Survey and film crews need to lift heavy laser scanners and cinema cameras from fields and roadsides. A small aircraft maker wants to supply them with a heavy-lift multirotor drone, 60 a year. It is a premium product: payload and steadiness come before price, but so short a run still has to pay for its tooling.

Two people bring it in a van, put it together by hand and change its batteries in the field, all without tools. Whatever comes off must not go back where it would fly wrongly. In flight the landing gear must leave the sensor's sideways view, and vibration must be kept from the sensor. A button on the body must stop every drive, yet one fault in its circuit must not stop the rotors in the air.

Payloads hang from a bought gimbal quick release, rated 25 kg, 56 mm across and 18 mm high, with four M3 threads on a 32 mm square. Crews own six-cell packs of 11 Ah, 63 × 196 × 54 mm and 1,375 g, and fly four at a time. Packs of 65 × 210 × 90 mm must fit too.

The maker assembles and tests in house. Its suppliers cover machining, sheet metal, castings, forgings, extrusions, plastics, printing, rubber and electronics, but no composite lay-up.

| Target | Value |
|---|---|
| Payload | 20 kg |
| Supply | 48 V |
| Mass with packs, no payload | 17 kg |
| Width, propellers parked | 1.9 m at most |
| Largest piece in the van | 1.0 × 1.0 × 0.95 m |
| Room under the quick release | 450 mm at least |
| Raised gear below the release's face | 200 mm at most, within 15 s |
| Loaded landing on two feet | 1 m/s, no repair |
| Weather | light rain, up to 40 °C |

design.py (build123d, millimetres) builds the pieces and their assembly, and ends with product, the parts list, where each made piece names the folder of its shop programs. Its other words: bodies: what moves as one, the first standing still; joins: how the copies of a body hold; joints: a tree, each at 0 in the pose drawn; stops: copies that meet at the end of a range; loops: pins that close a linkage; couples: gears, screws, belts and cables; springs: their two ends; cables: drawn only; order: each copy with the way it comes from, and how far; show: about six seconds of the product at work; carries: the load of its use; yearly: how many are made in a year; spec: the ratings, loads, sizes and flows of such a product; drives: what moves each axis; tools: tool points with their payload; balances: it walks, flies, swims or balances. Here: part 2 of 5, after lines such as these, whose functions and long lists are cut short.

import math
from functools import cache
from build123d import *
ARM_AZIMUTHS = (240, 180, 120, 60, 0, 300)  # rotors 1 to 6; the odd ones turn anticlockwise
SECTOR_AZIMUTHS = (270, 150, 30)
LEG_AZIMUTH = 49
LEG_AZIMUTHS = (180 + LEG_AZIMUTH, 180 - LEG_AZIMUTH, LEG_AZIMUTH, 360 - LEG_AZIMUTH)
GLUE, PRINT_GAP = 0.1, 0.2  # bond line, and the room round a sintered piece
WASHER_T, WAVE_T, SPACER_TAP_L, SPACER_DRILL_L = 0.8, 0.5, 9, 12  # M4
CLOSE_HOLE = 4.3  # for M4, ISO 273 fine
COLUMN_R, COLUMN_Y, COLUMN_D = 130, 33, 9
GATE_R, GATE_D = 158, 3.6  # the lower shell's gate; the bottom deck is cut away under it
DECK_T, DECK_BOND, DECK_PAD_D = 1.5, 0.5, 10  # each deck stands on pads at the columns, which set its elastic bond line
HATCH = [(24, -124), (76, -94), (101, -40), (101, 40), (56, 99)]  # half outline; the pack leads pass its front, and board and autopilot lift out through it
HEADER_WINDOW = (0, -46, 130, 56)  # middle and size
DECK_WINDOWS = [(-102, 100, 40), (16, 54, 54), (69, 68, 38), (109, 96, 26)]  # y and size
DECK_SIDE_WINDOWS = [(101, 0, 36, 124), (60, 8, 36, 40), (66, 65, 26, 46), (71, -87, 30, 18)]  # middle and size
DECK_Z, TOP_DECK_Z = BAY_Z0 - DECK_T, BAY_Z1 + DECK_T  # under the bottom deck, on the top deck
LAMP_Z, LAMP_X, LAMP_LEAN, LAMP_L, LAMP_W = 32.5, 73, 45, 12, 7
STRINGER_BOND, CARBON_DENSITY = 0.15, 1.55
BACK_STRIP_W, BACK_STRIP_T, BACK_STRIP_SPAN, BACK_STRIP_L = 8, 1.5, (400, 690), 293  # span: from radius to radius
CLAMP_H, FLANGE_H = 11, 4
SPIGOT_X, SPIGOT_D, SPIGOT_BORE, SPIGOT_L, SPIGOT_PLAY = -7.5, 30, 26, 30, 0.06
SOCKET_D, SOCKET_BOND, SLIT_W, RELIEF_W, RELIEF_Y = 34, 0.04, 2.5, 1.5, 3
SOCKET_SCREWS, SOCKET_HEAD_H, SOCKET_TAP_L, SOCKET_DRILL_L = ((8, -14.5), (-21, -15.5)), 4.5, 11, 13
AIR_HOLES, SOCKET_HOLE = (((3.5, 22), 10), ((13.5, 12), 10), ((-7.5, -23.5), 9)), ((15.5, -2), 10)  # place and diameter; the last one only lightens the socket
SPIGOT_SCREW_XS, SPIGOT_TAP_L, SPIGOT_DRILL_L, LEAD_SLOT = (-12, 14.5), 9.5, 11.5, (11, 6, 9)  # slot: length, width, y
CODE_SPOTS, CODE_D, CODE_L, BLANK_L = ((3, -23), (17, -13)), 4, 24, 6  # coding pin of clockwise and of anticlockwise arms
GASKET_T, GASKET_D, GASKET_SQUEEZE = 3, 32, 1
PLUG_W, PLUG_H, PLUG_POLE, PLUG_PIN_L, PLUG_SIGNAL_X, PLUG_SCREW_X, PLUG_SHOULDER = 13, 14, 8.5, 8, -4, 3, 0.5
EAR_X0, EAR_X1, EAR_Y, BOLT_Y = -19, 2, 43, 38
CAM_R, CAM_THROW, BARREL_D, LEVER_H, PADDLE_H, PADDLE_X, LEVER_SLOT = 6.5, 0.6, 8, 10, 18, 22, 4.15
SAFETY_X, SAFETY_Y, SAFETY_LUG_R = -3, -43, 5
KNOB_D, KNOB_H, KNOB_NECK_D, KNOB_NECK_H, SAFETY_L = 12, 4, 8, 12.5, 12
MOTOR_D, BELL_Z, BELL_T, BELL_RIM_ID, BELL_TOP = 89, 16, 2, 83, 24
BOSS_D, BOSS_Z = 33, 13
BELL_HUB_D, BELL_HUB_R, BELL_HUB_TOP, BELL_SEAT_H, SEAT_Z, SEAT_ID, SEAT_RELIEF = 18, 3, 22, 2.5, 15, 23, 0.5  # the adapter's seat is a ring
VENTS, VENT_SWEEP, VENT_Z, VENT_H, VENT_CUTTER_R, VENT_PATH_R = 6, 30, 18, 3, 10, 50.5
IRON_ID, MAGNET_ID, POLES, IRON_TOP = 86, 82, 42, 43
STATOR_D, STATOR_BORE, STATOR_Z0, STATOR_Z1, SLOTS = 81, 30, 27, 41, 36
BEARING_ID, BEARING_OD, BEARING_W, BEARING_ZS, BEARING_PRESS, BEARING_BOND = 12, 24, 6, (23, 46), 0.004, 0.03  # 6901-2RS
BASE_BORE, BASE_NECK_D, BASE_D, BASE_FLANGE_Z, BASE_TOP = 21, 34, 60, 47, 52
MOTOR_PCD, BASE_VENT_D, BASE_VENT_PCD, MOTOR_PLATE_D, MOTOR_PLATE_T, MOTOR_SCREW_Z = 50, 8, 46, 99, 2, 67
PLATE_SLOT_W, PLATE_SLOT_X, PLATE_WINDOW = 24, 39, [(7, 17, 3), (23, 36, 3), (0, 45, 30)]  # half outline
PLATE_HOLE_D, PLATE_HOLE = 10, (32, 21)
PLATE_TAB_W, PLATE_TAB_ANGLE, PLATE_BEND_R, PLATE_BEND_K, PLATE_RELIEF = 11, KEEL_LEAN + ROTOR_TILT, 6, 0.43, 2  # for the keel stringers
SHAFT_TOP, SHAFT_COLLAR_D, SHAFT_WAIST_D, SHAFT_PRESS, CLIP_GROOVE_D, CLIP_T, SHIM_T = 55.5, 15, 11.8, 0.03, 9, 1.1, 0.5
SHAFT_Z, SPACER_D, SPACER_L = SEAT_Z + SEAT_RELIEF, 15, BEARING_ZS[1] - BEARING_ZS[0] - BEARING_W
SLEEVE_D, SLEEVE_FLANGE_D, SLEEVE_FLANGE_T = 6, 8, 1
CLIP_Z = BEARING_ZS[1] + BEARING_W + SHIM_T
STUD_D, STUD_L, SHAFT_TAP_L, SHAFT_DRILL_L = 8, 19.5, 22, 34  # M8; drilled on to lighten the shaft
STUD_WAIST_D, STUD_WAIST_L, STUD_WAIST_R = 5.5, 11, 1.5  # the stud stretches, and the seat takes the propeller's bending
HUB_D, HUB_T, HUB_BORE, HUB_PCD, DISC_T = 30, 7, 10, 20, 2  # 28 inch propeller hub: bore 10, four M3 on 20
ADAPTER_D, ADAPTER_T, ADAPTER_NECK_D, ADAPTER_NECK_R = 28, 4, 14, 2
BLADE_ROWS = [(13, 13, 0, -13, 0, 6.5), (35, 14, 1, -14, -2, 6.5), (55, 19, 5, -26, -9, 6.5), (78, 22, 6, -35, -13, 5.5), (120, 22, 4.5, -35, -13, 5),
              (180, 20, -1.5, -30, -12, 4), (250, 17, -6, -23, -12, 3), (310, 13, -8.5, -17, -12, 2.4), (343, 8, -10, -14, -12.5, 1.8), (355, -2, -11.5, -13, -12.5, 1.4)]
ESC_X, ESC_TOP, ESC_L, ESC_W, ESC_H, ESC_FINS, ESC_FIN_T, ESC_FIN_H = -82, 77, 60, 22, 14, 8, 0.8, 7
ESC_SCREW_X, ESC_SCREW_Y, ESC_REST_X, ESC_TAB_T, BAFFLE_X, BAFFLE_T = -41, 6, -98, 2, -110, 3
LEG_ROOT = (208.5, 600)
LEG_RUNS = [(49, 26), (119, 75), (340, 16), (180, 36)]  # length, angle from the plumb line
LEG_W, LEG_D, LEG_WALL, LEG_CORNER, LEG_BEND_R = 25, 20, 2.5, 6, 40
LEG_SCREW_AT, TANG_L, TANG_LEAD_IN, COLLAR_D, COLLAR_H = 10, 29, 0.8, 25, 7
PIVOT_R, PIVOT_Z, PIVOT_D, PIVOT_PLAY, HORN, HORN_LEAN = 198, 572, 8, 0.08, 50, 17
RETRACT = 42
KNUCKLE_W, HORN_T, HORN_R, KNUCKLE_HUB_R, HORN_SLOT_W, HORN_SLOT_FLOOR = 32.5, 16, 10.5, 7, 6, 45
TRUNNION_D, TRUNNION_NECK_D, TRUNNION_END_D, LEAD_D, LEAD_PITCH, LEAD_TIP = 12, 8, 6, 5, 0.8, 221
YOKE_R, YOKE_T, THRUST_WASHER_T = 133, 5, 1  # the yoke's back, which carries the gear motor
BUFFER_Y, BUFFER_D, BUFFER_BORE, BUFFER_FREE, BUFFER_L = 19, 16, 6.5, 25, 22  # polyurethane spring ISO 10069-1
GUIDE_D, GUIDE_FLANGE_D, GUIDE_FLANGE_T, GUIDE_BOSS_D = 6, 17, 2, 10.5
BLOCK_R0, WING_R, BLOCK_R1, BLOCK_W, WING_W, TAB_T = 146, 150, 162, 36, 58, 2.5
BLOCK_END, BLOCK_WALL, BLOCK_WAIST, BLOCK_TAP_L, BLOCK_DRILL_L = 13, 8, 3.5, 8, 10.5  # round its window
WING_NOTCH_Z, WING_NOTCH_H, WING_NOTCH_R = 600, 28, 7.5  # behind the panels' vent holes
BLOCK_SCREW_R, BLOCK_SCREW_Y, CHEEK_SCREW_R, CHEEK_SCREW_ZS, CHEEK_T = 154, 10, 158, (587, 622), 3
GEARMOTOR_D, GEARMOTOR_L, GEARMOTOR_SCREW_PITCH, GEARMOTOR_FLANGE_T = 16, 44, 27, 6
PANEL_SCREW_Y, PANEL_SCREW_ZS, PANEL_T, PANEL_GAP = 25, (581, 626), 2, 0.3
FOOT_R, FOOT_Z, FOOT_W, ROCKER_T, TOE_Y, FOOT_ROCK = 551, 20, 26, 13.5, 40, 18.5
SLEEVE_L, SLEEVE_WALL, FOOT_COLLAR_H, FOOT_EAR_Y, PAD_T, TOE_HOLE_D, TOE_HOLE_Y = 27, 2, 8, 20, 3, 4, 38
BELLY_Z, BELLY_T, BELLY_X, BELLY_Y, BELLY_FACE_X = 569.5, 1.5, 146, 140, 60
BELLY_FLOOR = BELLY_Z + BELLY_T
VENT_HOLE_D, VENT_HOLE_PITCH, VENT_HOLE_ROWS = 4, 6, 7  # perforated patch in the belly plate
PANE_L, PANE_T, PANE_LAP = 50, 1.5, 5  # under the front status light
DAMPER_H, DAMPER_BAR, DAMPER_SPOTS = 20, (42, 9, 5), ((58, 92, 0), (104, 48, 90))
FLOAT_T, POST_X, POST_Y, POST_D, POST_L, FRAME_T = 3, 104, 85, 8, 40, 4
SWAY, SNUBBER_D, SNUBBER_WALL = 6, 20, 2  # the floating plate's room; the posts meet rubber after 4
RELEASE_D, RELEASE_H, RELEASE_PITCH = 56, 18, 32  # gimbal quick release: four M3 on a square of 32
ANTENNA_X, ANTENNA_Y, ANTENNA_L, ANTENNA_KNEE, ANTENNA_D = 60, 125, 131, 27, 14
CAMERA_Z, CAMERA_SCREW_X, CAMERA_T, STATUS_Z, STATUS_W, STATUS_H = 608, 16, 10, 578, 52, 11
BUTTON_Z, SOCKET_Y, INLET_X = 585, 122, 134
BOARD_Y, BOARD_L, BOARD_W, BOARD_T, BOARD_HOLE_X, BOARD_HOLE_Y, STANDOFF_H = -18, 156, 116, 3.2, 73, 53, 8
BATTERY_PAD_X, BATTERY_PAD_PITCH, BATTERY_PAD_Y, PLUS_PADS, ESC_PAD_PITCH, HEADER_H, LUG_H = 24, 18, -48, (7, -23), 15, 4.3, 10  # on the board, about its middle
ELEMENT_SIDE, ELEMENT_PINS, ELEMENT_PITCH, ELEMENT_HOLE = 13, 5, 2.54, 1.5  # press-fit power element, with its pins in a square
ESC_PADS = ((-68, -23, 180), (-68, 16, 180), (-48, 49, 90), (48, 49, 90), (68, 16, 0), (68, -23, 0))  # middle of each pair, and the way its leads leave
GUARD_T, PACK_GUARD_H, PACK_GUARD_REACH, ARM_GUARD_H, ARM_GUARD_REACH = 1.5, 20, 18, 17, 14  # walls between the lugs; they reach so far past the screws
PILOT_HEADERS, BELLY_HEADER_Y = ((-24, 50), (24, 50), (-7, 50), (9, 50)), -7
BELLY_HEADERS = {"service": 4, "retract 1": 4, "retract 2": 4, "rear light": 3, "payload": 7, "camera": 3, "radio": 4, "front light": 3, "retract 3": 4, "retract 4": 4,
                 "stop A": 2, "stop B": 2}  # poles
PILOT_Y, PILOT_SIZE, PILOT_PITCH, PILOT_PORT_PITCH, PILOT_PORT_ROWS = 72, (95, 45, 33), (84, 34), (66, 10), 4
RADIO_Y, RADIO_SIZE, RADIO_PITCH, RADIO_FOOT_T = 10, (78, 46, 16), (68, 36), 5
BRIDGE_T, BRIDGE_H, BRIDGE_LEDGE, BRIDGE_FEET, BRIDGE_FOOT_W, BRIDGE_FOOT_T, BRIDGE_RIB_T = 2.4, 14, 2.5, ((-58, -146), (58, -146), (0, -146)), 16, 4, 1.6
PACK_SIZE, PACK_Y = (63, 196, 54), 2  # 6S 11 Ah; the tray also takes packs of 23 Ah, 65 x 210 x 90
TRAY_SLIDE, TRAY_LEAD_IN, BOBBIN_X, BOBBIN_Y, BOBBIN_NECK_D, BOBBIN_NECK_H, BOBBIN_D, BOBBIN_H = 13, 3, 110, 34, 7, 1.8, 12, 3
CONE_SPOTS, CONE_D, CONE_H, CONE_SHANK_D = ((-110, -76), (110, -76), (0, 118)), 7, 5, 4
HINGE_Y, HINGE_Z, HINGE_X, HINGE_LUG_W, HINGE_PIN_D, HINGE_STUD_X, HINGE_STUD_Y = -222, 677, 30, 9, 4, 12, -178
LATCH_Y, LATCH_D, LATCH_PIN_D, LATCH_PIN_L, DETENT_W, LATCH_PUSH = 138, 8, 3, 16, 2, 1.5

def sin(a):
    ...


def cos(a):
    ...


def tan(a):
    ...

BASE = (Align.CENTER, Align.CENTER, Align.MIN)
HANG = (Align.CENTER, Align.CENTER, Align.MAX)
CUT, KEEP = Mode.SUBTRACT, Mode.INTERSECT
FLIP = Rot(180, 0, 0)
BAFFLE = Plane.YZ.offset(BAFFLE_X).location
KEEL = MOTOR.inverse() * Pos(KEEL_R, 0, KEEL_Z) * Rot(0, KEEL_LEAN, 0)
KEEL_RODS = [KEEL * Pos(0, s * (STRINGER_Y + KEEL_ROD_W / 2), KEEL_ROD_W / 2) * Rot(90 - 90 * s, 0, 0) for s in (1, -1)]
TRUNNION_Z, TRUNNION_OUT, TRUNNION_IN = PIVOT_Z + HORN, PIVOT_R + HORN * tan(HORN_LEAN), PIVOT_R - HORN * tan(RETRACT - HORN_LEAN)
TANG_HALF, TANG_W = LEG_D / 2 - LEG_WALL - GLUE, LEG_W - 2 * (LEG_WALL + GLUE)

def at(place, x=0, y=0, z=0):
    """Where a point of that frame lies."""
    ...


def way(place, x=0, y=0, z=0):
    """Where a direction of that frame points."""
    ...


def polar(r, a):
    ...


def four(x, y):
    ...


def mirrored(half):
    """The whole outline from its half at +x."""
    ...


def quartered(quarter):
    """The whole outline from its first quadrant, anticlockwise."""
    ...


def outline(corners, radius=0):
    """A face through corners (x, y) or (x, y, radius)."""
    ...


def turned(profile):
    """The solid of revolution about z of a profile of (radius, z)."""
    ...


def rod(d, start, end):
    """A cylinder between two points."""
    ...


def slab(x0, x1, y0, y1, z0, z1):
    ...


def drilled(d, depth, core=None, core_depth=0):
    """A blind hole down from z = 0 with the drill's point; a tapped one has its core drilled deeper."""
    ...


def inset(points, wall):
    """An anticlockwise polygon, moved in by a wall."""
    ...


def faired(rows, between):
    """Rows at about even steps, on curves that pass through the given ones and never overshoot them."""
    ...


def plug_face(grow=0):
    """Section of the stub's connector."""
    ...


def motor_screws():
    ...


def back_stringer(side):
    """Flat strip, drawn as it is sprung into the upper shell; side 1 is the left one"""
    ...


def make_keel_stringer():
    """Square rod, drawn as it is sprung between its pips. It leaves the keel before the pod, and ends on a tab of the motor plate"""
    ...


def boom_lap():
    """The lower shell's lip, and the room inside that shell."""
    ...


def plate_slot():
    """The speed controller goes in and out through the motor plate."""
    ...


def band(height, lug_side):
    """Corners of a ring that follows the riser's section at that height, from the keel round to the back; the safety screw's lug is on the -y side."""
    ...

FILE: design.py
def make_boom_socket():
    """Slit clamp ring on a shank that is bonded and screwed into the stub block. Its flanks stand square to its faces"""
    with BuildPart() as socket:
        with BuildSketch():
            add(outline(band(-CLAMP_H / 2, True)))
        extrude(amount=-CLAMP_H)
        with Locations((SPIGOT_X, 0, 0)):
            Cylinder((SOCKET_D - SOCKET_BOND) / 2, SPIGOT_L, align=HANG)
            add(turned([(0, 0), (SPIGOT_D / 2 + 0.6, 0), (SPIGOT_D / 2, -0.6), (SPIGOT_D / 2, -SPIGOT_L), (0, -SPIGOT_L)]), mode=CUT)
        add(slab(SPIGOT_X - SLIT_W / 2, SPIGOT_X + SLIT_W / 2, 0, EAR_Y, -CLAMP_H, 0), mode=CUT)
        add(slab(-40, 40, RELIEF_Y, EAR_Y, -CLAMP_H - RELIEF_W, -CLAMP_H), mode=CUT)  # frees the jaws from the shank
        add(rod(4.5, (EAR_X0, BOLT_Y, -CLAMP_H / 2), (EAR_X1, BOLT_Y, -CLAMP_H / 2)), mode=CUT)
        with Locations((SAFETY_X, SAFETY_Y, 0)):
            Hole(2)
        with Locations(SOCKET_SCREWS):
            CounterBoreHole(CLOSE_HOLE / 2, 3.75, SOCKET_HEAD_H)
        with Locations(CODE_SPOTS):
            Hole(CODE_D / 2)
        for spot, d in (*AIR_HOLES, SOCKET_HOLE):
            with Locations(spot):
                Hole(d / 2)
    return socket.part


def make_boom_spigot():
    """Flange and hollow spigot. The plug stands against the shoulder in its bore, and leads and cooling air pass beside the truss."""
    tip, r, bore = -SPIGOT_L, (SPIGOT_D - SPIGOT_PLAY) / 2, SPIGOT_BORE / 2
    with BuildPart() as spigot:
        with BuildSketch():
            add(outline(band(FLANGE_H / 2, False)))
            with Locations([(SPIGOT_X, s * LEAD_SLOT[2]) for s in (1, -1)]):
                SlotOverall(*LEAD_SLOT[:2], mode=CUT)
            for spot, d in [((SAFETY_X, SAFETY_Y), 4.2), ((SPIGOT_SCREW_XS[0], 0), 5.5), *AIR_HOLES, *[(spot, CODE_D + 0.1) for spot in CODE_SPOTS]]:
                with Locations(spot):
                    Circle(d / 2, mode=CUT)
        extrude(amount=FLANGE_H)
        add(Pos(SPIGOT_X, 0) * turned([(bore - PLUG_SHOULDER, 0), (r, 0), (r, tip + 0.6), (r - 0.6, tip), (bore, tip), (bore, tip + PLUG_H), (bore - PLUG_SHOULDER, tip + PLUG_H)]))
        with Locations(Pos(SPIGOT_SCREW_XS[1], 0) * FLIP):
            CounterSinkHole(2.75, 5.7, counter_sink_angle=90)
        add(rod(3, (SPIGOT_X, 0, tip + PLUG_H / 2), (SPIGOT_X - SPIGOT_D, 0, tip + PLUG_H / 2)), mode=CUT)  # M3
    return spigot.part


def lever_slot_angle():
    """Direction of the slot's floor, whose two ends stop the lever on the draw bolt."""
    return math.degrees(math.asin(4 / BARREL_D))


def make_clamp_lever():
    """Cam lever about its barrel; shut, the cam stands 5 degrees past dead centre."""
    with BuildPart() as lever:
        with BuildSketch(Plane.XY.offset(LEVER_H / 2)):
            with Locations(polar(CAM_THROW, 175)):
                Circle(CAM_R)
            add(outline([(-CAM_THROW, 0), (-CAM_THROW, 0.1 - CAM_R), (6, 0.1 - CAM_R, 6), (19, -15, 4), (23, -23, 1.5), (27, -21, 1.5), (22.5, -11.5, 6), (2.9, 5.3)]))
        extrude(amount=-PADDLE_H)
        add(slab(-10, PADDLE_X - 8, -30, 10, -PADDLE_H, -LEVER_H / 2), mode=CUT)
        Hole(BARREL_D / 2)
        add(Rot(0, 0, lever_slot_angle()) * slab(-10, 10, 0, 10, -LEVER_SLOT / 2, LEVER_SLOT / 2), mode=CUT)
    return lever.part


def make_clamp_barrel():
    r, h = BARREL_D / 2 - 0.025, LEVER_H / 2
    with BuildPart() as barrel:
        add(turned([(0, -h), (r - 0.3, -h), (r, 0.3 - h), (r, h - 0.3), (r - 0.3, h), (0, h)]))
        add(rod(4, (-5, 0, 0), (5, 0, 0)), mode=CUT)  # M4
        add(rod(3, (0, 0, 0), (0, 0, h)), mode=CUT)  # M3, for the set screw that locks the draw bolt
    return barrel.part


def make_safety_screw():
    """The lock's second action: a thumb screw that clocks the boom and holds it in."""
    top = KNOB_NECK_H + KNOB_H
    with BuildPart() as screw:
        add(turned([(0, -SAFETY_L), (1.5, -SAFETY_L), (2, 0.5 - SAFETY_L), (2, 0), (KNOB_NECK_D / 2, 0), (KNOB_NECK_D / 2, KNOB_NECK_H - 2), (KNOB_D / 2, KNOB_NECK_H),
                    (KNOB_D / 2, top - 0.6), (KNOB_D / 2 - 0.6, top), (0, top)]))
    return screw.part


def ring(outside, bore, height):
    with BuildPart() as part:
        Cylinder(outside / 2, height, align=BASE)
        Hole(bore / 2)
    return part.part


def make_boom_gasket():
    return ring(GASKET_D, SPIGOT_BORE, GASKET_T)


def make_boom_plug():
    """Blind-mate plug, mating face at z = 0. Its signal tongue is off centre, and a set screw in its side clocks and keeps it"""
    with BuildPart() as plug:
        Cylinder(SPIGOT_BORE / 2 - GLUE, PLUG_H, align=BASE)
        with Locations((0, PLUG_POLE), (0, -PLUG_POLE)):
            add(turned([(0, 0), (2, 0), (2, 1.5 - PLUG_PIN_L), (1, -PLUG_PIN_L), (0, -PLUG_PIN_L)]))
        with Locations((PLUG_SIGNAL_X + 1, 0)):
            Box(4, 7, 5, align=HANG)
        add(rod(3.02, (4 - SPIGOT_D / 2 + 0.2, 0, PLUG_H / 2), (-SPIGOT_D, 0, PLUG_H / 2)), mode=CUT)
    return plug.part

def make_stub_socket():
    """Its contacts float behind funnels; the screw, off centre, lets it in one way only"""
    with BuildPart() as socket:
        extrude(plug_face(), -PLUG_H)
        with Locations((0, PLUG_POLE), (0, -PLUG_POLE)):
            CounterSinkHole(2.05, 3, PLUG_PIN_L + 1, 90)
        with Locations((PLUG_SIGNAL_X + 1, 0)):
            Box(4.6, 7.6, 6, align=HANG, mode=CUT)
        with Locations((PLUG_SCREW_X, 0)):
            CounterBoreHole(1.6, 2.9, 3.5)
    return socket.part


# ---------------------------------------------------------------- motor and propeller
def base_vents():
    return [polar(BASE_VENT_PCD / 2, a) for a in (0, 90, 180, 270)]


def plate_bend():
    """Where the tabs' bend begins, so that they lie a bond line under the keel stringers, and its length in the flat."""
    start = at(KEEL, z=-STRINGER_BOND)
    meets = start.X + (start.Z - BASE_TOP - MOTOR_PLATE_T) / tan(PLATE_TAB_ANGLE)
    return meets + PLATE_BEND_R * tan(PLATE_TAB_ANGLE / 2), math.radians(PLATE_TAB_ANGLE) * (PLATE_BEND_R + PLATE_BEND_K * MOTOR_PLATE_T)


def plate_flat():
    """The motor plate's blank; two slits free the tabs beside its slot."""
    with BuildSketch() as flat:
        Circle(MOTOR_PLATE_D / 2)
        add(plate_slot(), mode=CUT)
        with Locations(motor_screws()):
            Circle(2.15, mode=CUT)
        with Locations([(PLATE_HOLE[0], s * PLATE_HOLE[1]) for s in (1, -1)]):
            Circle(PLATE_HOLE_D / 2, mode=CUT)
        with PolarLocations(0, 2):
            add(outline(mirrored(PLATE_WINDOW)), mode=CUT)
        with Locations([(plate_bend()[0] + PLATE_RELIEF - MOTOR_PLATE_D / 2, s * (PLATE_SLOT_W / 2 + PLATE_TAB_W + PLATE_RELIEF / 2)) for s in (1, -1)]):
            SlotOverall(MOTOR_PLATE_D, PLATE_RELIEF, mode=CUT)
    return flat.sketch


def make_motor_plate():
    """Bulkhead of the pod: bonded into the rim's throat, and clamped between the motor and the roof's posts. Two tabs are bent up under the keel stringers"""
    flat, (root, allowance) = plate_flat(), plate_bend()
    hinge, half = Axis((root, 0, MOTOR_PLATE_T + PLATE_BEND_R), (0, 1, 0)), PLATE_SLOT_W / 2 + PLATE_TAB_W + PLATE_RELIEF / 2
    beyond = outline([(root, -half), (root, half), (-MOTOR_PLATE_D, half), (-MOTOR_PLATE_D, -half)])
    tabs = [tab.rotate(hinge, PLATE_TAB_ANGLE) for tab in ((Pos(allowance, 0) * flat) & beyond).faces()]
    with BuildPart() as plate:
        with BuildSketch():
            add(flat)
            add(beyond, mode=CUT)
        extrude(amount=MOTOR_PLATE_T)
        with BuildSketch(Plane.YZ.offset(root)):
            with Locations([(s * (PLATE_SLOT_W + PLATE_TAB_W) / 2, MOTOR_PLATE_T / 2) for s in (1, -1)]):
                Rectangle(PLATE_TAB_W, MOTOR_PLATE_T)
        revolve(axis=hinge, revolution_arc=PLATE_TAB_ANGLE)
        extrude(tabs, MOTOR_PLATE_T, dir=(sin(PLATE_TAB_ANGLE), 0, cos(PLATE_TAB_ANGLE)))
    return plate.part


def make_motor_sleeve():
    """Takes the motor screw's preload past the moulded post; its flange's top is z = 0"""
    low = BASE_TOP + MOTOR_PLATE_T - MOTOR_SCREW_Z
    return stepped([(2.1, low), (SLEEVE_D / 2, low), (SLEEVE_D / 2, -SLEEVE_FLANGE_T), (SLEEVE_FLANGE_D / 2, -SLEEVE_FLANGE_T), (SLEEVE_FLANGE_D / 2, 0), (2.1, 0)])


def make_bearing_spacer():
    """Between the inner rings: the upper one is pressed down against it, so that the balls bear nothing"""
    return ring(SPACER_D, BEARING_ID + 0.2, SPACER_L)


def make_motor_base():
    """Carries the stator and both bearings"""
    low, high, seat = *BEARING_ZS, (BEARING_OD + BEARING_BOND) / 2
    with BuildPart() as base:
        add(turned([(seat + 0.4, low), (STATOR_BORE / 2 - 0.53, low), (STATOR_BORE / 2 - 0.03, low + 0.5), (STATOR_BORE / 2 - 0.03, STATOR_Z1), (BASE_NECK_D / 2, STATOR_Z1),
                    (BASE_NECK_D / 2, BASE_FLANGE_Z), (BASE_D / 2, BASE_FLANGE_Z), (BASE_D / 2, BASE_TOP), (seat + 0.4, BASE_TOP), (seat, BASE_TOP - 0.4), (seat, high),
                    (BASE_BORE / 2, high), (BASE_BORE / 2, low + BEARING_W), (seat, low + BEARING_W), (seat, low + 0.4)]))
        with Locations(Pos(0, 0, BASE_TOP)):
            with Locations(motor_screws()):
                Hole(2)  # M4
            with Locations(base_vents()):
                Hole(BASE_VENT_D / 2)
    return base.part


def make_grommet():
    """Lines a vent of the base that one phase lead passes; its flange stands on z = 0"""
    r, low = BASE_VENT_D / 2, BASE_FLANGE_Z - BASE_TOP
    return stepped([(r - 0.6, low - 1), (r + 0.2, low - 1), (r + 0.5, low), (r, low), (r, 0), (r + 0.9, 0), (r + 0.9, MOTOR_PLATE_T), (r - 0.6, MOTOR_PLATE_T)])


def make_motor_bell():
    """The slots in its rim fling air out, and so draw it through the windings."""
    floor, bore, top, recess = BELL_Z + BELL_T, BEARING_ID / 2, BELL_TOP + BELL_SEAT_H, ADAPTER_D / 2 + 0.25
    with BuildPart() as bell:
        add(turned([(recess, BOSS_Z), (BOSS_D / 2, BOSS_Z), (BOSS_D / 2, BELL_Z), (MOTOR_D / 2 - 0.5, BELL_Z), (MOTOR_D / 2, BELL_Z + 0.5), (MOTOR_D / 2, BELL_TOP),
                    (IRON_ID / 2 - 0.03, BELL_TOP), (IRON_ID / 2 - 0.03, top), (BELL_RIM_ID / 2, top), (BELL_RIM_ID / 2, floor), (BELL_HUB_D / 2, floor, BELL_HUB_R),
                    (BELL_HUB_D / 2, BELL_HUB_TOP), (bore, BELL_HUB_TOP), (bore, SHAFT_Z), (SEAT_ID / 2, SHAFT_Z), (SEAT_ID / 2, SEAT_Z), (recess, SEAT_Z)]))
        with BuildSketch(Plane.XY.offset(VENT_Z)):
            with PolarLocations(0, VENTS):
                add(vent_face())
        extrude(amount=VENT_H, mode=CUT)
    return bell.part


def vent_face():
    """Plan of one slot in the bell's rim, as a side cutter leaves it."""
    with BuildSketch() as face:
        SlotArc(Edge.make_circle(VENT_PATH_R, start_angle=-VENT_SWEEP / 2, end_angle=VENT_SWEEP / 2), 2 * VENT_CUTTER_R)
    return face.sketch


def make_motor_shaft():
    """Knurled and pressed into the bell down to its collar, and tapped M8 for the adapter"""
    r, seat, waist, groove = (BEARING_ID + BEARING_PRESS) / 2, (BEARING_ID + SHAFT_PRESS) / 2, SHAFT_WAIST_D / 2, CLIP_Z
    low, high = BEARING_ZS[0] + BEARING_W + 1, BEARING_ZS[1] - 1
    with BuildPart() as shaft:
        add(turned([(0, SHAFT_Z), (seat - 0.4, SHAFT_Z), (seat, SHAFT_Z + 0.4), (seat, BELL_HUB_TOP), (SHAFT_COLLAR_D / 2, BELL_HUB_TOP), (SHAFT_COLLAR_D / 2, BEARING_ZS[0]),
                    (r, BEARING_ZS[0]), (r, low), (waist, low), (waist, high), (r, high), (r, groove), (CLIP_GROOVE_D / 2, groove), (CLIP_GROOVE_D / 2, groove + CLIP_T + 0.05),
                    (r, groove + CLIP_T + 0.05), (r, SHAFT_TOP - 0.5), (r - 0.5, SHAFT_TOP), (0, SHAFT_TOP)]))
        add(Pos(0, 0, SHAFT_Z) * FLIP * drilled(STUD_D, SHAFT_TAP_L, 6.8, SHAFT_DRILL_L), mode=CUT)
    return shaft.part


def hub_screws():
    return [polar(HUB_PCD / 2, a) for a in (45, 135, 225, 315)]


def make_prop_adapter():
    """Stays on its propeller, and is screwed into the shaft by hand, to 4 N m, until its upper flange seats in the bell; the drive torque tightens it."""
    flange, tip, pilot, r = HUB_T / 2 + ADAPTER_T, SEAT_Z + STUD_L, HUB_BORE / 2 - 0.03, ADAPTER_D / 2
    neck, waist, thread_z = ADAPTER_NECK_D / 2, STUD_WAIST_D / 2, SEAT_Z + STUD_WAIST_L
    with BuildPart() as adapter:
        add(turned([(0, -HUB_T / 2 + 1), (pilot - 0.5, -HUB_T / 2 + 1), (pilot, -HUB_T / 2 + 1.5), (pilot, HUB_T / 2), (r, HUB_T / 2), (r, flange),
                    (neck, flange, ADAPTER_NECK_R), (neck, BOSS_Z - 0.5, ADAPTER_NECK_R), (r, BOSS_Z - 0.5), (r, SEAT_Z), (waist, SEAT_Z, STUD_WAIST_R),
                    (waist, thread_z - (STUD_D / 2 - waist), STUD_WAIST_R), (STUD_D / 2, thread_z), (STUD_D / 2, tip - 1), (STUD_D / 2 - 1, tip), (0, tip)]))
        add([rod(3, (*spot, HUB_T / 2), (*spot, flange + 1)) for spot in hub_screws()], mode=CUT)  # M3
    return adapter.part


def make_hub_disc():
    with BuildPart() as disc:
        with BuildSketch():
            Circle(HUB_D / 2)
            Circle(4, mode=CUT)
            with Locations(hub_screws()):
                Circle(1.7, mode=CUT)
            with PolarLocations(HUB_PCD / 2, 4):
                Circle(2.5, mode=CUT)
        extrude(amount=DISC_T)
    return disc.part


def propeller(hand):
    """28 x 9.2; hand 1 turns anticlockwise, seen from above."""
    sections = []
    for r, lead_y, lead_z, trail_y, trail_z, t in faired(BLADE_ROWS, 40):
        lead, trail = Vector(r, hand * lead_y, lead_z), Vector(r, hand * trail_y, trail_z)
        up = Vector(1, 0, 0).cross(lead - trail).normalized() * hand
        point = lambda share, rise: lead + (trail - lead) * share + up * rise
        nose, tail = (point(0, t / 6), point(0, -t / 6)), (point(1, 0.3), point(1, -0.3))
        camber = min(r / 300, 0.25)
        sections.append(Wire([Edge.make_bezier(nose[0], point(0.3, t * (0.8 + camber)), tail[0]), Edge.make_line(*tail),
                              Edge.make_bezier(tail[1], point(0.3, t * (camber * 2 - 0.8)), nose[1]), Edge.make_line(*nose[::-1])]))
    with BuildPart() as prop:
        with BuildSketch(Plane.XY.offset(-HUB_T / 2)):
            Ellipse(HUB_D, HUB_D / 2 + 1)
        extrude(amount=HUB_T)
        with PolarLocations(0, 2):
            add(Solid.make_loft(sections))
        Hole(HUB_BORE / 2)
        with Locations(hub_screws()):
            Hole(1.6)
    return prop.part


def make_stator():
    """Laminations on a spoked carrier, with 36 wound teeth"""
    high, mid = STATOR_Z1 - STATOR_Z0, (STATOR_Z0 + STATOR_Z1) / 2
    with BuildPart() as stator:
        with BuildSketch(Plane.XY.offset(STATOR_Z0)):
            Circle(29)
            with PolarLocations(21.5, 6):
                Circle(4, mode=CUT)
            Circle(STATOR_BORE / 2, mode=CUT)
            with PolarLocations(0, SLOTS):
                add(outline([(28, -1.2), (39, -1.2), (39, -2.8), (STATOR_D / 2 - 0.1, -2.8), (STATOR_D / 2 - 0.1, 2.8), (39, 2.8), (39, 1.2), (28, 1.2)]))
        extrude(amount=high)
        with Locations((0, 0, mid)), PolarLocations(34.2, SLOTS):
            Box(8.4, 4.8, high + 5)
    return stator.part


def make_magnet_ring():
    """Back iron with 42 magnets"""
    with BuildPart() as iron:
        add(Pos(0, 0, BELL_TOP) * ring(MOTOR_D, IRON_ID, IRON_TOP - BELL_TOP))
        with Locations((0, 0, STATOR_Z0)), PolarLocations((MAGNET_ID + IRON_ID) / 4 + 0.25, POLES):
            Box((IRON_ID - MAGNET_ID) / 2 + 0.5, 5, STATOR_Z1 - STATOR_Z0, align=BASE)
    return iron.part


def make_speed_controller():
    """Potted, with a tab at its outer end and its fins along the boom"""
    reach = ESC_SCREW_X - ESC_X
    with BuildPart() as esc:
        with BuildSketch():
            with Locations((reach - 6, 0)):
                RectangleRounded(22, ESC_W, 3)
        extrude(amount=-ESC_TAB_T)
        Box(ESC_L, ESC_W, ESC_H - ESC_FIN_H, align=HANG)
        with GridLocations(1, (ESC_W - 1) / (ESC_FINS - 1), 1, ESC_FINS):
            Box(ESC_L, ESC_FIN_T, ESC_H, align=HANG)
        with Locations((reach, -ESC_SCREW_Y), (reach, ESC_SCREW_Y)):
            Hole(1.6)
    return esc.part


def make_air_baffle():
    """Arch of foam that shuts the boom round the controller, so that all the air passes between its fins; it is notched for the stringers"""
    middle = (BAFFLE * Pos(0, 0, BAFFLE_T / 2)).inverse()
    room, keel, *backs = ((middle * solid) & Face.make_rect(400, 400) for solid in (boom_lap()[1], KEEL_RODS[0] * make_keel_stringer(), back_stringer(1), back_stringer(-1)))
    corner = keel.bounding_box().max
    with BuildPart() as baffle:
        with BuildSketch():
            add(room)
            for width, top in ((ESC_W, ESC_TOP), (2 * corner.X, corner.Y)):
                with Locations((0, top)):
                    Rectangle(width, top, align=(Align.CENTER, Align.MAX), mode=CUT)
            for back in backs:
                low = [(p.X, p.Y) for p in back.vertices().sort_by(Axis.Y)[:2]]
                add(outline([*low, *[(x, y + 3 * BACK_STRIP_T) for x, y in low[::-1]]]), mode=CUT)
        extrude(amount=BAFFLE_T)
    return baffle.part


def make_lamp():
    with BuildPart() as lamp:
        with BuildSketch():
            SlotOverall(LAMP_L, LAMP_W)
        extrude(amount=2.5)
        fillet(lamp.edges().group_by(Axis.Z)[-1], 1.2)
    return lamp.part


# ---------------------------------------------------------------- legs, in the leg's frame: x outward
def leg_corners():
    points = [Vector(LEG_ROOT[0], 0, LEG_ROOT[1])]
    for length, angle in LEG_RUNS:
        points.append(points[-1] + Vector(sin(angle), 0, -cos(angle)) * length)
    return points


# z runs down the tube, x across it, inward
LEG_TOP = Pos(leg_corners()[0]) * Rot(0, 180 - LEG_RUNS[0][1], 0)
LEG_END = Pos(leg_corners()[-1]) * Rot(0, 180 - LEG_RUNS[-1][1], 0)
HORN_FRAME = Pos(PIVOT_R, 0, PIVOT_Z) * Rot(0, HORN_LEAN, 0)


def make_leg():
    with BuildPart() as leg:
        with BuildLine(Plane.XZ) as path:
            FilletPolyline(*[(p.X, p.Z) for p in leg_corners()], radius=LEG_BEND_R)
        with BuildSketch(Plane(LEG_TOP)):
            RectangleRounded(LEG_D, LEG_W, LEG_CORNER)
            RectangleRounded(LEG_D - 2 * LEG_WALL, LEG_W - 2 * LEG_WALL, LEG_CORNER - LEG_WALL, mode=CUT)
        sweep(path=path.line)
        add(rod(4.5, at(LEG_TOP, 0, 0, LEG_SCREW_AT), at(LEG_TOP, -LEG_D, 0, LEG_SCREW_AT)), mode=CUT)
    return leg.part


def xz(place, x, z, *radius):
    p = at(place, x, 0, z)
    return (p.X, p.Z, *radius)


def make_leg_knuckle():
    """Pivot hub, slotted horn, the collar at the leg's root, and a tang that fills the tube and is bonded all round."""
    tang, collar, hub = TANG_HALF, COLLAR_D / 2, KNUCKLE_HUB_R
    near, far, pivot = HORN - 0.5, HORN / cos(RETRACT - HORN_LEAN) + 0.5, at(LEG_TOP.inverse(), PIVOT_R, 0, PIVOT_Z)
    top = far + HORN_R
    with BuildPart() as knuckle:
        with BuildSketch(Plane(LEG_TOP)):
            RectangleRounded(2 * tang, TANG_W, LEG_CORNER - LEG_WALL - GLUE)
        extrude(amount=TANG_L)
        chamfer(knuckle.faces().sort_by(Axis((0, 0, 0), way(LEG_TOP, z=1)))[-1].edges(), TANG_LEAD_IN)
        with BuildSketch(Plane.XZ):
            add(outline([xz(LEG_TOP, pivot.X + hub - 0.3, pivot.Z), xz(LEG_TOP, pivot.X + hub + 2, 0, 20), xz(HORN_FRAME, -HORN_R, near), xz(HORN_FRAME, -HORN_R, top, HORN_R),
                         xz(HORN_FRAME, HORN_R, top, HORN_R), xz(HORN_FRAME, HORN_R, 38.5), xz(LEG_TOP, 0, -2), xz(LEG_TOP, 0, 0), xz(LEG_TOP, pivot.X - hub + 2, 0, 3.2),
                         xz(LEG_TOP, pivot.X - hub + 2, pivot.Z)]))
        extrude(amount=HORN_T / 2, both=True)
        with BuildSketch(Plane.XZ):
            add(outline([xz(LEG_TOP, *p) for p in mirrored([(collar, -COLLAR_H), (collar, 0)])], 1))
            with Locations((PIVOT_R, PIVOT_Z)):
                Circle(hub)
        extrude(amount=KNUCKLE_W / 2, both=True)
        with BuildSketch(Plane.XZ):
            with Locations(xz(LEG_TOP, tang + 0.6, 1.4), xz(LEG_TOP, -tang - 0.6, 1.4)):
                Circle(1.6)  # reliefs, so that the tube seats on the collar
            with Locations((PIVOT_R, PIVOT_Z)):
                Circle(PIVOT_D / 2)
            with Locations(xz(HORN_FRAME, 0, (near + far) / 2)):
                SlotCenterToCenter(far - near, TRUNNION_D + 0.1, rotation=90 - HORN_LEAN)
        extrude(amount=KNUCKLE_W, both=True, mode=CUT)
        add(HORN_FRAME * slab(-HORN_R - 1, HORN_R + 5, -HORN_SLOT_W / 2, HORN_SLOT_W / 2, HORN_SLOT_FLOOR, top + 1), mode=CUT)  # for the lead screw
        add(rod(4, at(LEG_TOP, -tang, 0, LEG_SCREW_AT), at(LEG_TOP, tang, 0, LEG_SCREW_AT)), mode=CUT)  # M4
    return knuckle.part


def spacer(d, length, chamfer=0.4):
    """A pillar from z = 0 up, tapped M4 at both ends."""
    with BuildPart() as part:
        add(turned([(0, 0), (d / 2 - chamfer, 0), (d / 2, chamfer), (d / 2, length - chamfer), (d / 2 - chamfer, length), (0, length)]))
        with Locations(Pos(0, 0, length), FLIP):
            add(drilled(4, SPACER_TAP_L, 3.3, SPACER_DRILL_L), mode=CUT)
    return part.part


def make_leg_pivot():
    return spacer(PIVOT_D - PIVOT_PLAY, BLOCK_W)


def make_trunnion():
    """Nut of the lead screw; its ends run in the cheeks' slots"""
    r, end, inner, outer = TRUNNION_D / 2, TRUNNION_END_D / 2 - 0.15, BLOCK_W / 2 - 0.2, BLOCK_W / 2 + CHEEK_T
    half = [(r, HORN_T / 2), (TRUNNION_NECK_D / 2, HORN_T / 2), (TRUNNION_NECK_D / 2, inner), (end, inner), (end, outer - 0.3), (end - 0.3, outer), (0, outer)]
    with BuildPart() as nut:
        add(turned([(x, -z) for x, z in half[::-1]] + half))
        add(rod(LEAD_D, (-r, 0, 0), (r, 0, 0)), mode=CUT)  # M5
    return nut.part


def make_retract_cheek():
    """Drawn flat: x outward, y up."""
    back, reach, low, high, front = WING_R + TAB_T + 0.5, TRUNNION_OUT + 6, CHEEK_SCREW_ZS[0] - 6, TRUNNION_Z + 8, PIVOT_R + 7
    with BuildPart() as cheek:
        with BuildSketch():
            add(outline([(back, low, 1), (BLOCK_R1 + 2, low, 4), (front, PIVOT_Z - 10, 6), (front, TRUNNION_Z - 12, 6), (reach, TRUNNION_Z - 6, 4), (reach, high, 4), (back, high, 1)]))
            with Locations(((TRUNNION_OUT + TRUNNION_IN) / 2, TRUNNION_Z)):
                SlotCenterToCenter(TRUNNION_OUT - TRUNNION_IN, TRUNNION_END_D, mode=CUT)
            with Locations((PIVOT_R, PIVOT_Z), *[(CHEEK_SCREW_R, z) for z in CHEEK_SCREW_ZS]):
                Circle(CLOSE_HOLE / 2, mode=CUT)
            add([outline([(163, 589), (188, 579), (163, 610)], 2), outline([(200, 575), (200, 615), (166.5, 615)], 3)], mode=CUT)
        extrude(amount=CHEEK_T)
    return cheek.part


def make_retract_block():
    """Corner pillar of the belly, between deck and belly plate; two bosses on its back seat the thrust yoke."""
    low, high, neck, waist, seat = *CHEEK_SCREW_ZS, BLOCK_W / 2 - BLOCK_WALL, BLOCK_W / 2 - BLOCK_WAIST, YOKE_R + YOKE_T
    with BuildPart() as block:
        add(slab(BLOCK_R0, BLOCK_R1, -BLOCK_W / 2, BLOCK_W / 2, BELLY_FLOOR, DECK_Z))
        with BuildSketch(Plane.YZ.offset(BLOCK_R0)):
            add(outline(mirrored([(WING_W / 2, BELLY_FLOOR), (WING_W / 2, DECK_Z)])))
            with Locations([(s * (BLOCK_W + WING_NOTCH_H) / 2, WING_NOTCH_Z) for s in (1, -1)]):
                RectangleRounded(WING_NOTCH_H, WING_NOTCH_H, WING_NOTCH_R, mode=CUT)
        extrude(amount=WING_R - BLOCK_R0)
        add([rod(GUIDE_BOSS_D, (seat, y, TRUNNION_Z), (BLOCK_R0, y, TRUNNION_Z)) for y in (-BUFFER_Y, BUFFER_Y)])
        with BuildSketch(Plane.YZ.offset(BLOCK_R1)):
            add(outline(mirrored([(neck, BELLY_FLOOR + BLOCK_END, 3.2), (neck, low + 5, 1), (waist, low + 5, 3.2), (waist, high - 7, 3.2), (neck, high - 7, 1), (neck, DECK_Z - BLOCK_END, 3.2)])))
        extrude(amount=BLOCK_R0 - BLOCK_R1, mode=CUT)
        for s in (1, -1):
            add([rod(3, (BLOCK_R0, s * PANEL_SCREW_Y, z), (WING_R, s * PANEL_SCREW_Y, z)) for z in PANEL_SCREW_ZS], mode=CUT)  # M3
            with Locations(Pos(BLOCK_SCREW_R, s * BLOCK_SCREW_Y, DECK_Z), Pos(BLOCK_SCREW_R, s * BLOCK_SCREW_Y, BELLY_FLOOR) * FLIP, Pos(seat, s * BUFFER_Y, TRUNNION_Z) * Rot(0, -90, 0)):
                add(drilled(4, BLOCK_TAP_L, 3.3, BLOCK_DRILL_L), mode=CUT)  # M4
            for z in CHEEK_SCREW_ZS:
                add(rod(4, (CHEEK_SCREW_R, 0, z), (CHEEK_SCREW_R, s * BLOCK_W / 2, z)), mode=CUT)  # M4, into the window
    return block.part


def gearmotor_screws():
    return [(-GEARMOTOR_SCREW_PITCH / 2, 0), (GEARMOTOR_SCREW_PITCH / 2, 0)]


def make_thrust_yoke():
    """Carries the gear motor and seats the thrust nut; in a landing it slides back on two guides, against the buffers"""
    face = outline(quartered([(GEARMOTOR_SCREW_PITCH / 2 + 3.5, 4, 3), (5, BUFFER_Y + GUIDE_FLANGE_D / 2, 6)]))
    return plate(face, YOKE_T, [(LEAD_D + 0.5, [(0, 0)]), (GUIDE_D + 0.3, [(0, -BUFFER_Y), (0, BUFFER_Y)]), (3, gearmotor_screws())])  # M3


def make_buffer_guide():
    """Screwed down on its boss, it sets the buffer's preload; the yoke's back is z = 0"""
    r, flange, top = GUIDE_D / 2, GUIDE_FLANGE_D / 2, BUFFER_L + GUIDE_FLANGE_T
    return stepped([(2.1, -YOKE_T), (r - 0.3, -YOKE_T), (r, 0.3 - YOKE_T), (r, BUFFER_L), (flange, BUFFER_L), (flange, top), (2.1, top)])


def make_retract_motor():
    """Gear motor with thrust bearing, driver and end switches, along -z from its flange"""
    with BuildPart() as motor:
        with BuildSketch():
            RectangleRounded(GEARMOTOR_SCREW_PITCH + 7, GEARMOTOR_D + 2, 3)
        extrude(amount=-GEARMOTOR_FLANGE_T)
        Cylinder(GEARMOTOR_D / 2, GEARMOTOR_L, align=HANG)
        Hole(LEAD_D / 2 + 0.02, 10)
        with Locations(gearmotor_screws()):
            Hole(1.6)
    return motor.part


def make_lead_screw():
    tip = LEAD_TIP - YOKE_R
    return stepped([(0, -10), (LEAD_D / 2, -10), (LEAD_D / 2, tip - 0.5), (LEAD_D / 2 - 0.5, tip), (0, tip)])


FOOT_CLAMP = LEG_END * Pos(0, -FOOT_EAR_Y, FOOT_COLLAR_H / 2 - SLEEVE_L) * Rot(0, -90, 0)  # z along the collar's screw


def make_foot_sleeve():
    """Slit sleeve with a clamp band round three sides, and the clevis for the toes."""
    deep, wide, gap = LEG_D / 2 + SLEEVE_WALL, LEG_W / 2 + SLEEVE_WALL, ROCKER_T / 2 + 0.25
    facets = lambda grow: outline(quartered([(deep + grow, wide - 5 + grow / 2, 1), (deep - 5 + grow / 2, wide + grow, 1)]))
    with BuildPart() as sleeve:
        with BuildSketch(Plane(LEG_END).offset(-SLEEVE_L)):
            add(facets(0))
        extrude(amount=SLEEVE_L + 20)
        add(slab(500, FOOT_R + FOOT_W / 2, -20, 20, FOOT_Z + 17, 120), mode=KEEP)
        with BuildSketch(Plane.YZ.offset(FOOT_R)):
            add(outline(mirrored([(9, FOOT_Z - 10, 8.5), (9, FOOT_Z + 8), (wide - 3, FOOT_Z + 19), (wide - 5, FOOT_Z + 25)])))
        extrude(amount=FOOT_W / 2, both=True)
        with BuildSketch(Plane(LEG_END).offset(-SLEEVE_L)):
            add(facets(2))
            with Locations((0, wide)):
                Rectangle(2 * LEG_D, 10, mode=CUT)
            with Locations((0, 4 - FOOT_EAR_Y)):
                RectangleRounded(16, 18, 2)
        extrude(amount=FOOT_COLLAR_H)
        with BuildSketch(Plane(LEG_END)):
            RectangleRounded(LEG_D + 2 * PRINT_GAP, LEG_W + 2 * PRINT_GAP, LEG_CORNER)
        extrude(amount=-SLEEVE_L, mode=CUT)
        add(LEG_END * slab(-1, 1, -30, 0, -SLEEVE_L, -8), mode=CUT)
        add(rod(3.4, at(FOOT_CLAMP, z=-12), at(FOOT_CLAMP, z=12)), mode=CUT)
        with BuildSketch(Plane.YZ.offset(FOOT_R)):
            add(outline(mirrored([(20, 0), (20, FOOT_Z + 12), (5, FOOT_Z + 12)])))
        extrude(amount=gap, both=True, mode=CUT)
        add(slab(FOOT_R + FOOT_W / 2 - 3, 600, -5, 5, FOOT_Z + 8, FOOT_Z + 20), mode=CUT)
        add(rod(4.2, (500, 0, FOOT_Z), (600, 0, FOOT_Z)), mode=CUT)
        add(rod(8.2, (FOOT_R + FOOT_W / 2 - 2, 0, FOOT_Z), (600, 0, FOOT_Z)), mode=CUT)
    return sleeve.part


def make_foot_rocker():
    """Two toes on one pivot; drawn about the pivot, x across the leg, y up."""
    sole = PAD_T - FOOT_Z
    with BuildPart() as rocker:
        with BuildSketch():
            add(outline(mirrored([(10, -7.5, 5), (17, -5.5, 6), (TOE_Y - 7, sole, 2), (TOE_Y + 7, sole, 2), (TOE_Y + 8, sole + 11, 4), (TOE_Y - 8, sole + 13, 8), (19, 7.5, 3), (11, 8.5, 3)])))
            Circle(2.1, mode=CUT)
            with GridLocations(30, 1, 2, 1):
                Circle(3, mode=CUT)
        extrude(amount=ROCKER_T / 2, both=True)
        with BuildSketch():
            with Locations((TOE_Y, sole + 6), (-TOE_Y, sole + 6)):
                RectangleRounded(18, 12, 3.5)
        extrude(amount=ROCKER_T / 2 + 1, both=True)
        add([rod(TOE_HOLE_D, (x, sole + 4, 0), (x, 0, 0)) for x in (-TOE_HOLE_Y, TOE_HOLE_Y)], mode=CUT)
    return rocker.part


# ---------------------------------------------------------------- decks and belly
def on_legs(*spots):
    """Places (r, y) of the leg's frame, at all four corners."""
    return [(p.X, p.Y) for a in LEG_AZIMUTHS for p in (at(Rot(0, 0, a), *spot) for spot in spots)]

def corner(r, y):
    p = at(Rot(0, 0, LEG_AZIMUTH), r, y)
    return (p.X, p.Y)


def side_corner(r, x):
    """Where the corner face at r meets the side at x."""
    return (x, (r - x * cos(LEG_AZIMUTH)) / sin(LEG_AZIMUTH))


def columns():
    return [(p.X, p.Y) for a in ARM_AZIMUTHS for p in (at(Rot(0, 0, a), COLUMN_R, y) for y in (-COLUMN_Y, COLUMN_Y))]


def belly_outline():
    return outline(quartered([side_corner(BLOCK_R1 + 1, BELLY_X + 1), ((BLOCK_R1 + 1 - (BELLY_Y + 1) * sin(LEG_AZIMUTH)) / cos(LEG_AZIMUTH), BELLY_Y + 1)]), 6)


def around(y, pitch):
    return [(x, y + dy) for x, dy in four(pitch[0] / 2, pitch[1] / 2)]


def board_holes():
    return around(BOARD_Y, (2 * BOARD_HOLE_X, 2 * BOARD_HOLE_Y))


def dampers():
    return [(x, y, a) for spot in DAMPER_SPOTS for a in spot[2:] for x, y in four(*spot[:2])]


def plate(face, thickness, holes, windows=()):
    """A flat piece from z = 0 up; holes are (diameter, places)."""
    with BuildPart() as part:
        with BuildSketch():
            add(face)
            for d, places in holes:
                with Locations(places):
                    Circle(d / 2, mode=CUT)
            for window in windows:
                add(window, mode=CUT)
        extrude(amount=thickness)
    return part.part


def window(x, y, w, h, r=6):
    return outline([(x + dx, y + dy) for dx, dy in four(w / 2, h / 2)], r)


def make_bottom_deck():
    """Ties the body's sectors and the retracts, and carries the avionics"""
    holes = [(5.4, columns()), (4.5, on_legs((BLOCK_SCREW_R, BLOCK_SCREW_Y), (BLOCK_SCREW_R, -BLOCK_SCREW_Y))),
             (4.2, board_holes() + around(RADIO_Y, RADIO_PITCH)), (3.4, around(PILOT_Y, PILOT_PITCH)), (2 * GATE_D, [polar(GATE_R, a) for a in SECTOR_AZIMUTHS[1:]])]
    windows = [window(s * x, *rest) for x, *rest in DECK_SIDE_WINDOWS for s in (1, -1)] + [window(0, *rest) for rest in DECK_WINDOWS] + [window(*HEADER_WINDOW)]
    return plate(belly_outline(), DECK_T, holes, windows)


def edge_trim(corners, radius):
    """Lines a window of a deck that leads pass, from below"""
    with BuildPart() as trim:
        extrude(outline(corners, radius), DECK_T)
        extrude(outline(inset(corners, -2), radius + 2), -1)
        extrude(outline(inset(corners, 1), radius - 1), DECK_T, both=True, mode=CUT)
    return trim.part


def make_header_trim():
    x, y, w, h = HEADER_WINDOW
    return edge_trim([(x + dx, y + dy) for dx, dy in four(w / 2, h / 2)], 6)


def make_lead_trim():
    """Along the hatch's front edge"""
    with BuildPart() as trim:
        add(edge_trim(mirrored(HATCH), 6))
        add(slab(-200, 200, HATCH[1][1] - 3, 200, -5, 5), mode=CUT)
    return trim.part


def bobbins():
    return around(PACK_Y, (2 * BOBBIN_X, 2 * BOBBIN_Y))


def hinge_studs():
    return [(-HINGE_STUD_X, HINGE_STUD_Y), (HINGE_STUD_X, HINGE_STUD_Y)]


def make_top_deck():
    """Closes the body, and has the keyhole and detent of the fin latch"""
    edge, y, tongue = COLUMN_R + 9, COLUMN_Y + 9, LATCH_Y + 18
    rim = [(p.X, p.Y) for a in (-60, 0, 60) for p in (at(Rot(0, 0, a), edge, -y), at(Rot(0, 0, a), edge, y))]
    foot_x, foot_y = BRIDGE_FEET[1]
    nose = [(HINGE_X - 5, HINGE_STUD_Y - 9, 5), (HINGE_X - 5, foot_y - 9, 6), (foot_x + 10, foot_y - 9, 5), (foot_x + 16, -118, 8)]
    face = outline(mirrored([*nose, *[(*p, 8) for p in (rim[1], polar(tongue, -30), *rim[2:])], (12, tongue, 8)]))
    keyhole = [window(0, LATCH_Y, LATCH_PIN_L + 2, LATCH_PIN_D + 2, 1), window(0, LATCH_Y, DETENT_W, LATCH_PIN_L + 2, 0.5)]
    holes = [(4.5, columns()), (5.4, bobbins()), (4, hinge_studs()), (CONE_SHANK_D, CONE_SPOTS), (3, BRIDGE_FEET), (LATCH_D + 0.6, [(0, LATCH_Y)])]
    return plate(face, DECK_T, holes, [outline(mirrored(HATCH), 6), *keyhole])


def make_belly_plate():
    """Cooling air for radio and board comes in by the perforated patch, and leaves at the sides."""
    rows = range(-(VENT_HOLE_ROWS // 2), VENT_HOLE_ROWS // 2 + 1)
    holes = [(4.5, on_legs((BLOCK_SCREW_R, BLOCK_SCREW_Y), (BLOCK_SCREW_R, -BLOCK_SCREW_Y)) + [spot[:2] for spot in dampers()]),
             (SNUBBER_D, four(POST_X, POST_Y)), (6.4, [(-ANTENNA_X, ANTENNA_Y), (ANTENNA_X, ANTENNA_Y)]), (12.2, [(0, SOCKET_Y)]),
             (VENT_HOLE_D, [(i * VENT_HOLE_PITCH, j * VENT_HOLE_PITCH) for i in rows for j in rows])]
    light = window(0, PANE_L / 2 - BELLY_Y, STATUS_W - 2 * PANE_LAP, PANE_L - 2 * PANE_LAP, 3)
    return plate(belly_outline(), BELLY_T, holes, [light, *[window(s * INLET_X, 0, 12, 104, 2) for s in (1, -1)]])


def make_belly_pane():
    """Smoked cover, through which the front status light is seen from below."""
    return plate(window(0, 0, STATUS_W, PANE_L, 1), PANE_T, [])


def make_snubber():
    """Grommet round a payload post; the belly plate's underside is z = 0."""
    r, bore = SNUBBER_D / 2, SNUBBER_D / 2 - SNUBBER_WALL
    return stepped([(bore, -1.5), (r + 1.5, -1.5, 1), (r + 1.5, 0), (r, 0), (r, BELLY_T), (r + 0.6, BELLY_T), (r - 0.5, BELLY_T + 1.5), (bore, BELLY_T + 1.5)])


def make_floating_plate():
    """Rests on the eight dampers, and carries the payload frame on four posts"""
    reach, back = BLOCK_R0 - SWAY, DAMPER_SPOTS[0][1] + 7
    face = outline(quartered([(*side_corner(reach, POST_X + 7), 5), ((reach - back * sin(LEG_AZIMUTH)) / cos(LEG_AZIMUTH), back, 5), (36, back, 6), (26, back - 9, 12)]))
    windows = [outline(quartered([(POST_X - 10, 56, 10), (70, back - 21, 10)]))]
    return plate(face, FLOAT_T, [(4.5, four(POST_X, POST_Y) + [spot[:2] for spot in dampers()])], windows)


def make_payload_post():
    return spacer(POST_D, POST_L)


def make_payload_frame():
    """X-shaped lattice under the belly."""
    face = outline(quartered([(44, 0, 10), (POST_X + 15, POST_Y - 1, 7), (POST_X + 5, POST_Y + 15, 7), (0, 58, 30)]))
    quarter = [[(36, 9), (64, 41), (54, 44), (29, 23)], [(69, 48), (97, 78), (60, 51)], [(23, 29), (47, 48), (42, 63), (4, 49), (4, 29)], [(53, 54), (91, 82), (49, 66)]]
    windows = [outline([(sx * x, sy * y) for x, y in corners], 2) for corners in quarter for sx, sy in four(1, 1)]
    return plate(face, FRAME_T, [(4.5, four(POST_X, POST_Y)), (3.4, four(RELEASE_PITCH / 2, RELEASE_PITCH / 2)), (22, [(0, 0)])], windows)


def panel(path):
    """A wall of the belly from its whole outline in plan, with a tab on each retract block."""
    with BuildPart() as part:
        with BuildSketch(Plane.XY.offset(BELLY_FLOOR + PANEL_GAP)):
            add(outline(path))
        extrude(amount=DECK_Z - BELLY_FLOOR - 2 * PANEL_GAP)
        for a in LEG_AZIMUTHS:
            for y in (-PANEL_SCREW_Y, PANEL_SCREW_Y):
                place = Rot(0, 0, a)
                add([place * rod(3.4, (WING_R - 1, y, z), (WING_R + 5, y, z)) for z in PANEL_SCREW_ZS], mode=CUT)
                add([place * rod(2, (WING_R - 1, y, z), (WING_R + 5, y, z)) for z in range(PANEL_SCREW_ZS[0] + 9, PANEL_SCREW_ZS[1] - 8, 7)], mode=CUT)
    return part.part


TAB_Y = BLOCK_W / 2 + CHEEK_T + 0.5  # the panels come off past the cheeks


def end_panel():
    """At +y, with the raised shield round the status window."""
    half = [(BELLY_FACE_X, BELLY_Y - PANEL_T), corner(WING_R, WING_W / 2 + 1), corner(WING_R, TAB_Y), corner(WING_R + TAB_T, TAB_Y), corner(WING_R + TAB_T, WING_W / 2 + 1), (BELLY_FACE_X, BELLY_Y)]
    shield = [(74, BELLY_FLOOR + PANEL_GAP), (BELLY_FACE_X - 1, STATUS_Z + 12), (37, STATUS_Z + 12), (37, STATUS_Z + 9)]
    with BuildPart() as part:
        add(panel(mirrored(half)))
        with BuildSketch(Plane.XZ.offset(1 - BELLY_Y)):
            add(outline(mirrored(shield)))
        extrude(amount=-3)
        with BuildSketch(Plane.XZ.offset(-BELLY_Y - 1.2)):
            with Locations((BELLY_FACE_X - 1, STATUS_Z), (1 - BELLY_FACE_X, STATUS_Z)):
                Circle(6)
        extrude(amount=-3, mode=CUT)
        with Locations((0, BELLY_Y, STATUS_Z)):
            Box(STATUS_W + 2 * PRINT_GAP, 10, STATUS_H + 2 * PRINT_GAP, mode=CUT)
    return part.part


def make_rear_panel():
    return end_panel()


def make_front_panel():
    """Drawn at +y like the rear one; it carries the camera."""
    with BuildPart() as part:
        add(end_panel())
        for x in (-CAMERA_SCREW_X, CAMERA_SCREW_X):
            add(rod(8.5, (x, BELLY_Y - 7, CAMERA_Z), (x, BELLY_Y, CAMERA_Z)))
            add(rod(4, (x, BELLY_Y - 7, CAMERA_Z), (x, BELLY_Y, CAMERA_Z)), mode=CUT)
        add(rod(9, (0, BELLY_Y - 7, CAMERA_Z), (0, BELLY_Y, CAMERA_Z)), mode=CUT)
    return part.part


def make_side_panel():
    """At +x; its hole takes the stop button on the right, and the service socket on the left."""
    half = [side_corner(WING_R, BELLY_X - PANEL_T), corner(WING_R, -TAB_Y), corner(WING_R + TAB_T, -TAB_Y), side_corner(WING_R + TAB_T, BELLY_X)]
    with BuildPart() as part:
        add(panel(half + [(x, -y) for x, y in half[::-1]]))
        add(rod(12.3, (BELLY_X - 5, 0, BUTTON_Z), (BELLY_X + 1, 0, BUTTON_Z)), mode=CUT)
    return part.part


def battery_pads():
    """Two strings of two packs: minus, link, link, plus, plus, link, link, minus. The two in the middle are one pole, and stand free, with copper all round."""
    half = [PLUS_PADS, *[(BATTERY_PAD_X + k * BATTERY_PAD_PITCH, BATTERY_PAD_Y) for k in range(3)]]
    return [(-x, y) for x, y in half[::-1]] + half


def element_pins():
    steps = [(k - ELEMENT_PINS // 2) * ELEMENT_PITCH for k in range(ELEMENT_PINS)]
    return [(x, y) for x in steps for y in steps]


def esc_pair(k):
    """Arm k's terminals on the board: x is the way its leads leave."""
    x, y, a = ESC_PADS[k - 1]
    return Pos(x, y) * Rot(0, 0, a)


def esc_pads(k):
    """Plus, minus and signal header of arm k."""
    return [tuple(round(c, 3) for c in at(esc_pair(k), x, y))[:2] for x, y in ((0, -ESC_PAD_PITCH / 2), (0, ESC_PAD_PITCH / 2), (-12.5, 0))]


def belly_header(name):
    """They stand in one row, each as wide as its poles ask."""
    widths, k = [1.25 * poles + 5.2 for poles in BELLY_HEADERS.values()], list(BELLY_HEADERS).index(name)
    return (round(sum(widths[:k]) + (widths[k] - sum(widths)) / 2, 1), BELLY_HEADER_Y)


def make_power_board():
    pins = [(x + dx, y + dy) for x, y in battery_pads() for dx, dy in element_pins()]
    return plate(window(0, 0, BOARD_L, BOARD_W, 4), BOARD_T, [(3.2, four(BOARD_HOLE_X, BOARD_HOLE_Y)), (ELEMENT_HOLE, pins)])


def make_pack_guard():
    """Insulating walls between the packs' lugs, which also keep them from turning; it stands on the board's top, z = 0, against its front edge"""
    front, back, edge = BATTERY_PAD_Y - PACK_GUARD_REACH, BATTERY_PAD_Y + ELEMENT_SIDE / 2 + 1, -BOARD_W / 2
    walls = [BATTERY_PAD_X + (k - 0.5) * BATTERY_PAD_PITCH for k in range(4)]
    reach = walls[-1] + GUARD_T / 2
    with BuildPart() as guard:
        with BuildSketch(Plane.YZ):
            add(outline([(front, 0), (edge - GUARD_T - PRINT_GAP, 0), (edge - GUARD_T - PRINT_GAP, -2), (edge - PRINT_GAP, -2), (edge - PRINT_GAP, 0), (edge + 2.5, 0), (edge + 2.5, GUARD_T),
                         (front, GUARD_T)]))
        extrude(amount=reach, both=True)
        for x in walls:
            end = PLUS_PADS[1] + ELEMENT_SIDE / 2 + 1 if x == walls[0] else back
            with BuildSketch(Plane.YZ.offset(x), Plane.YZ.offset(-x)):
                add(outline([(front, 0), (end, 0), (end, PACK_GUARD_H, 2), (front, PACK_GUARD_H, 4)]))
            extrude(amount=GUARD_T / 2, both=True)
    return guard.part
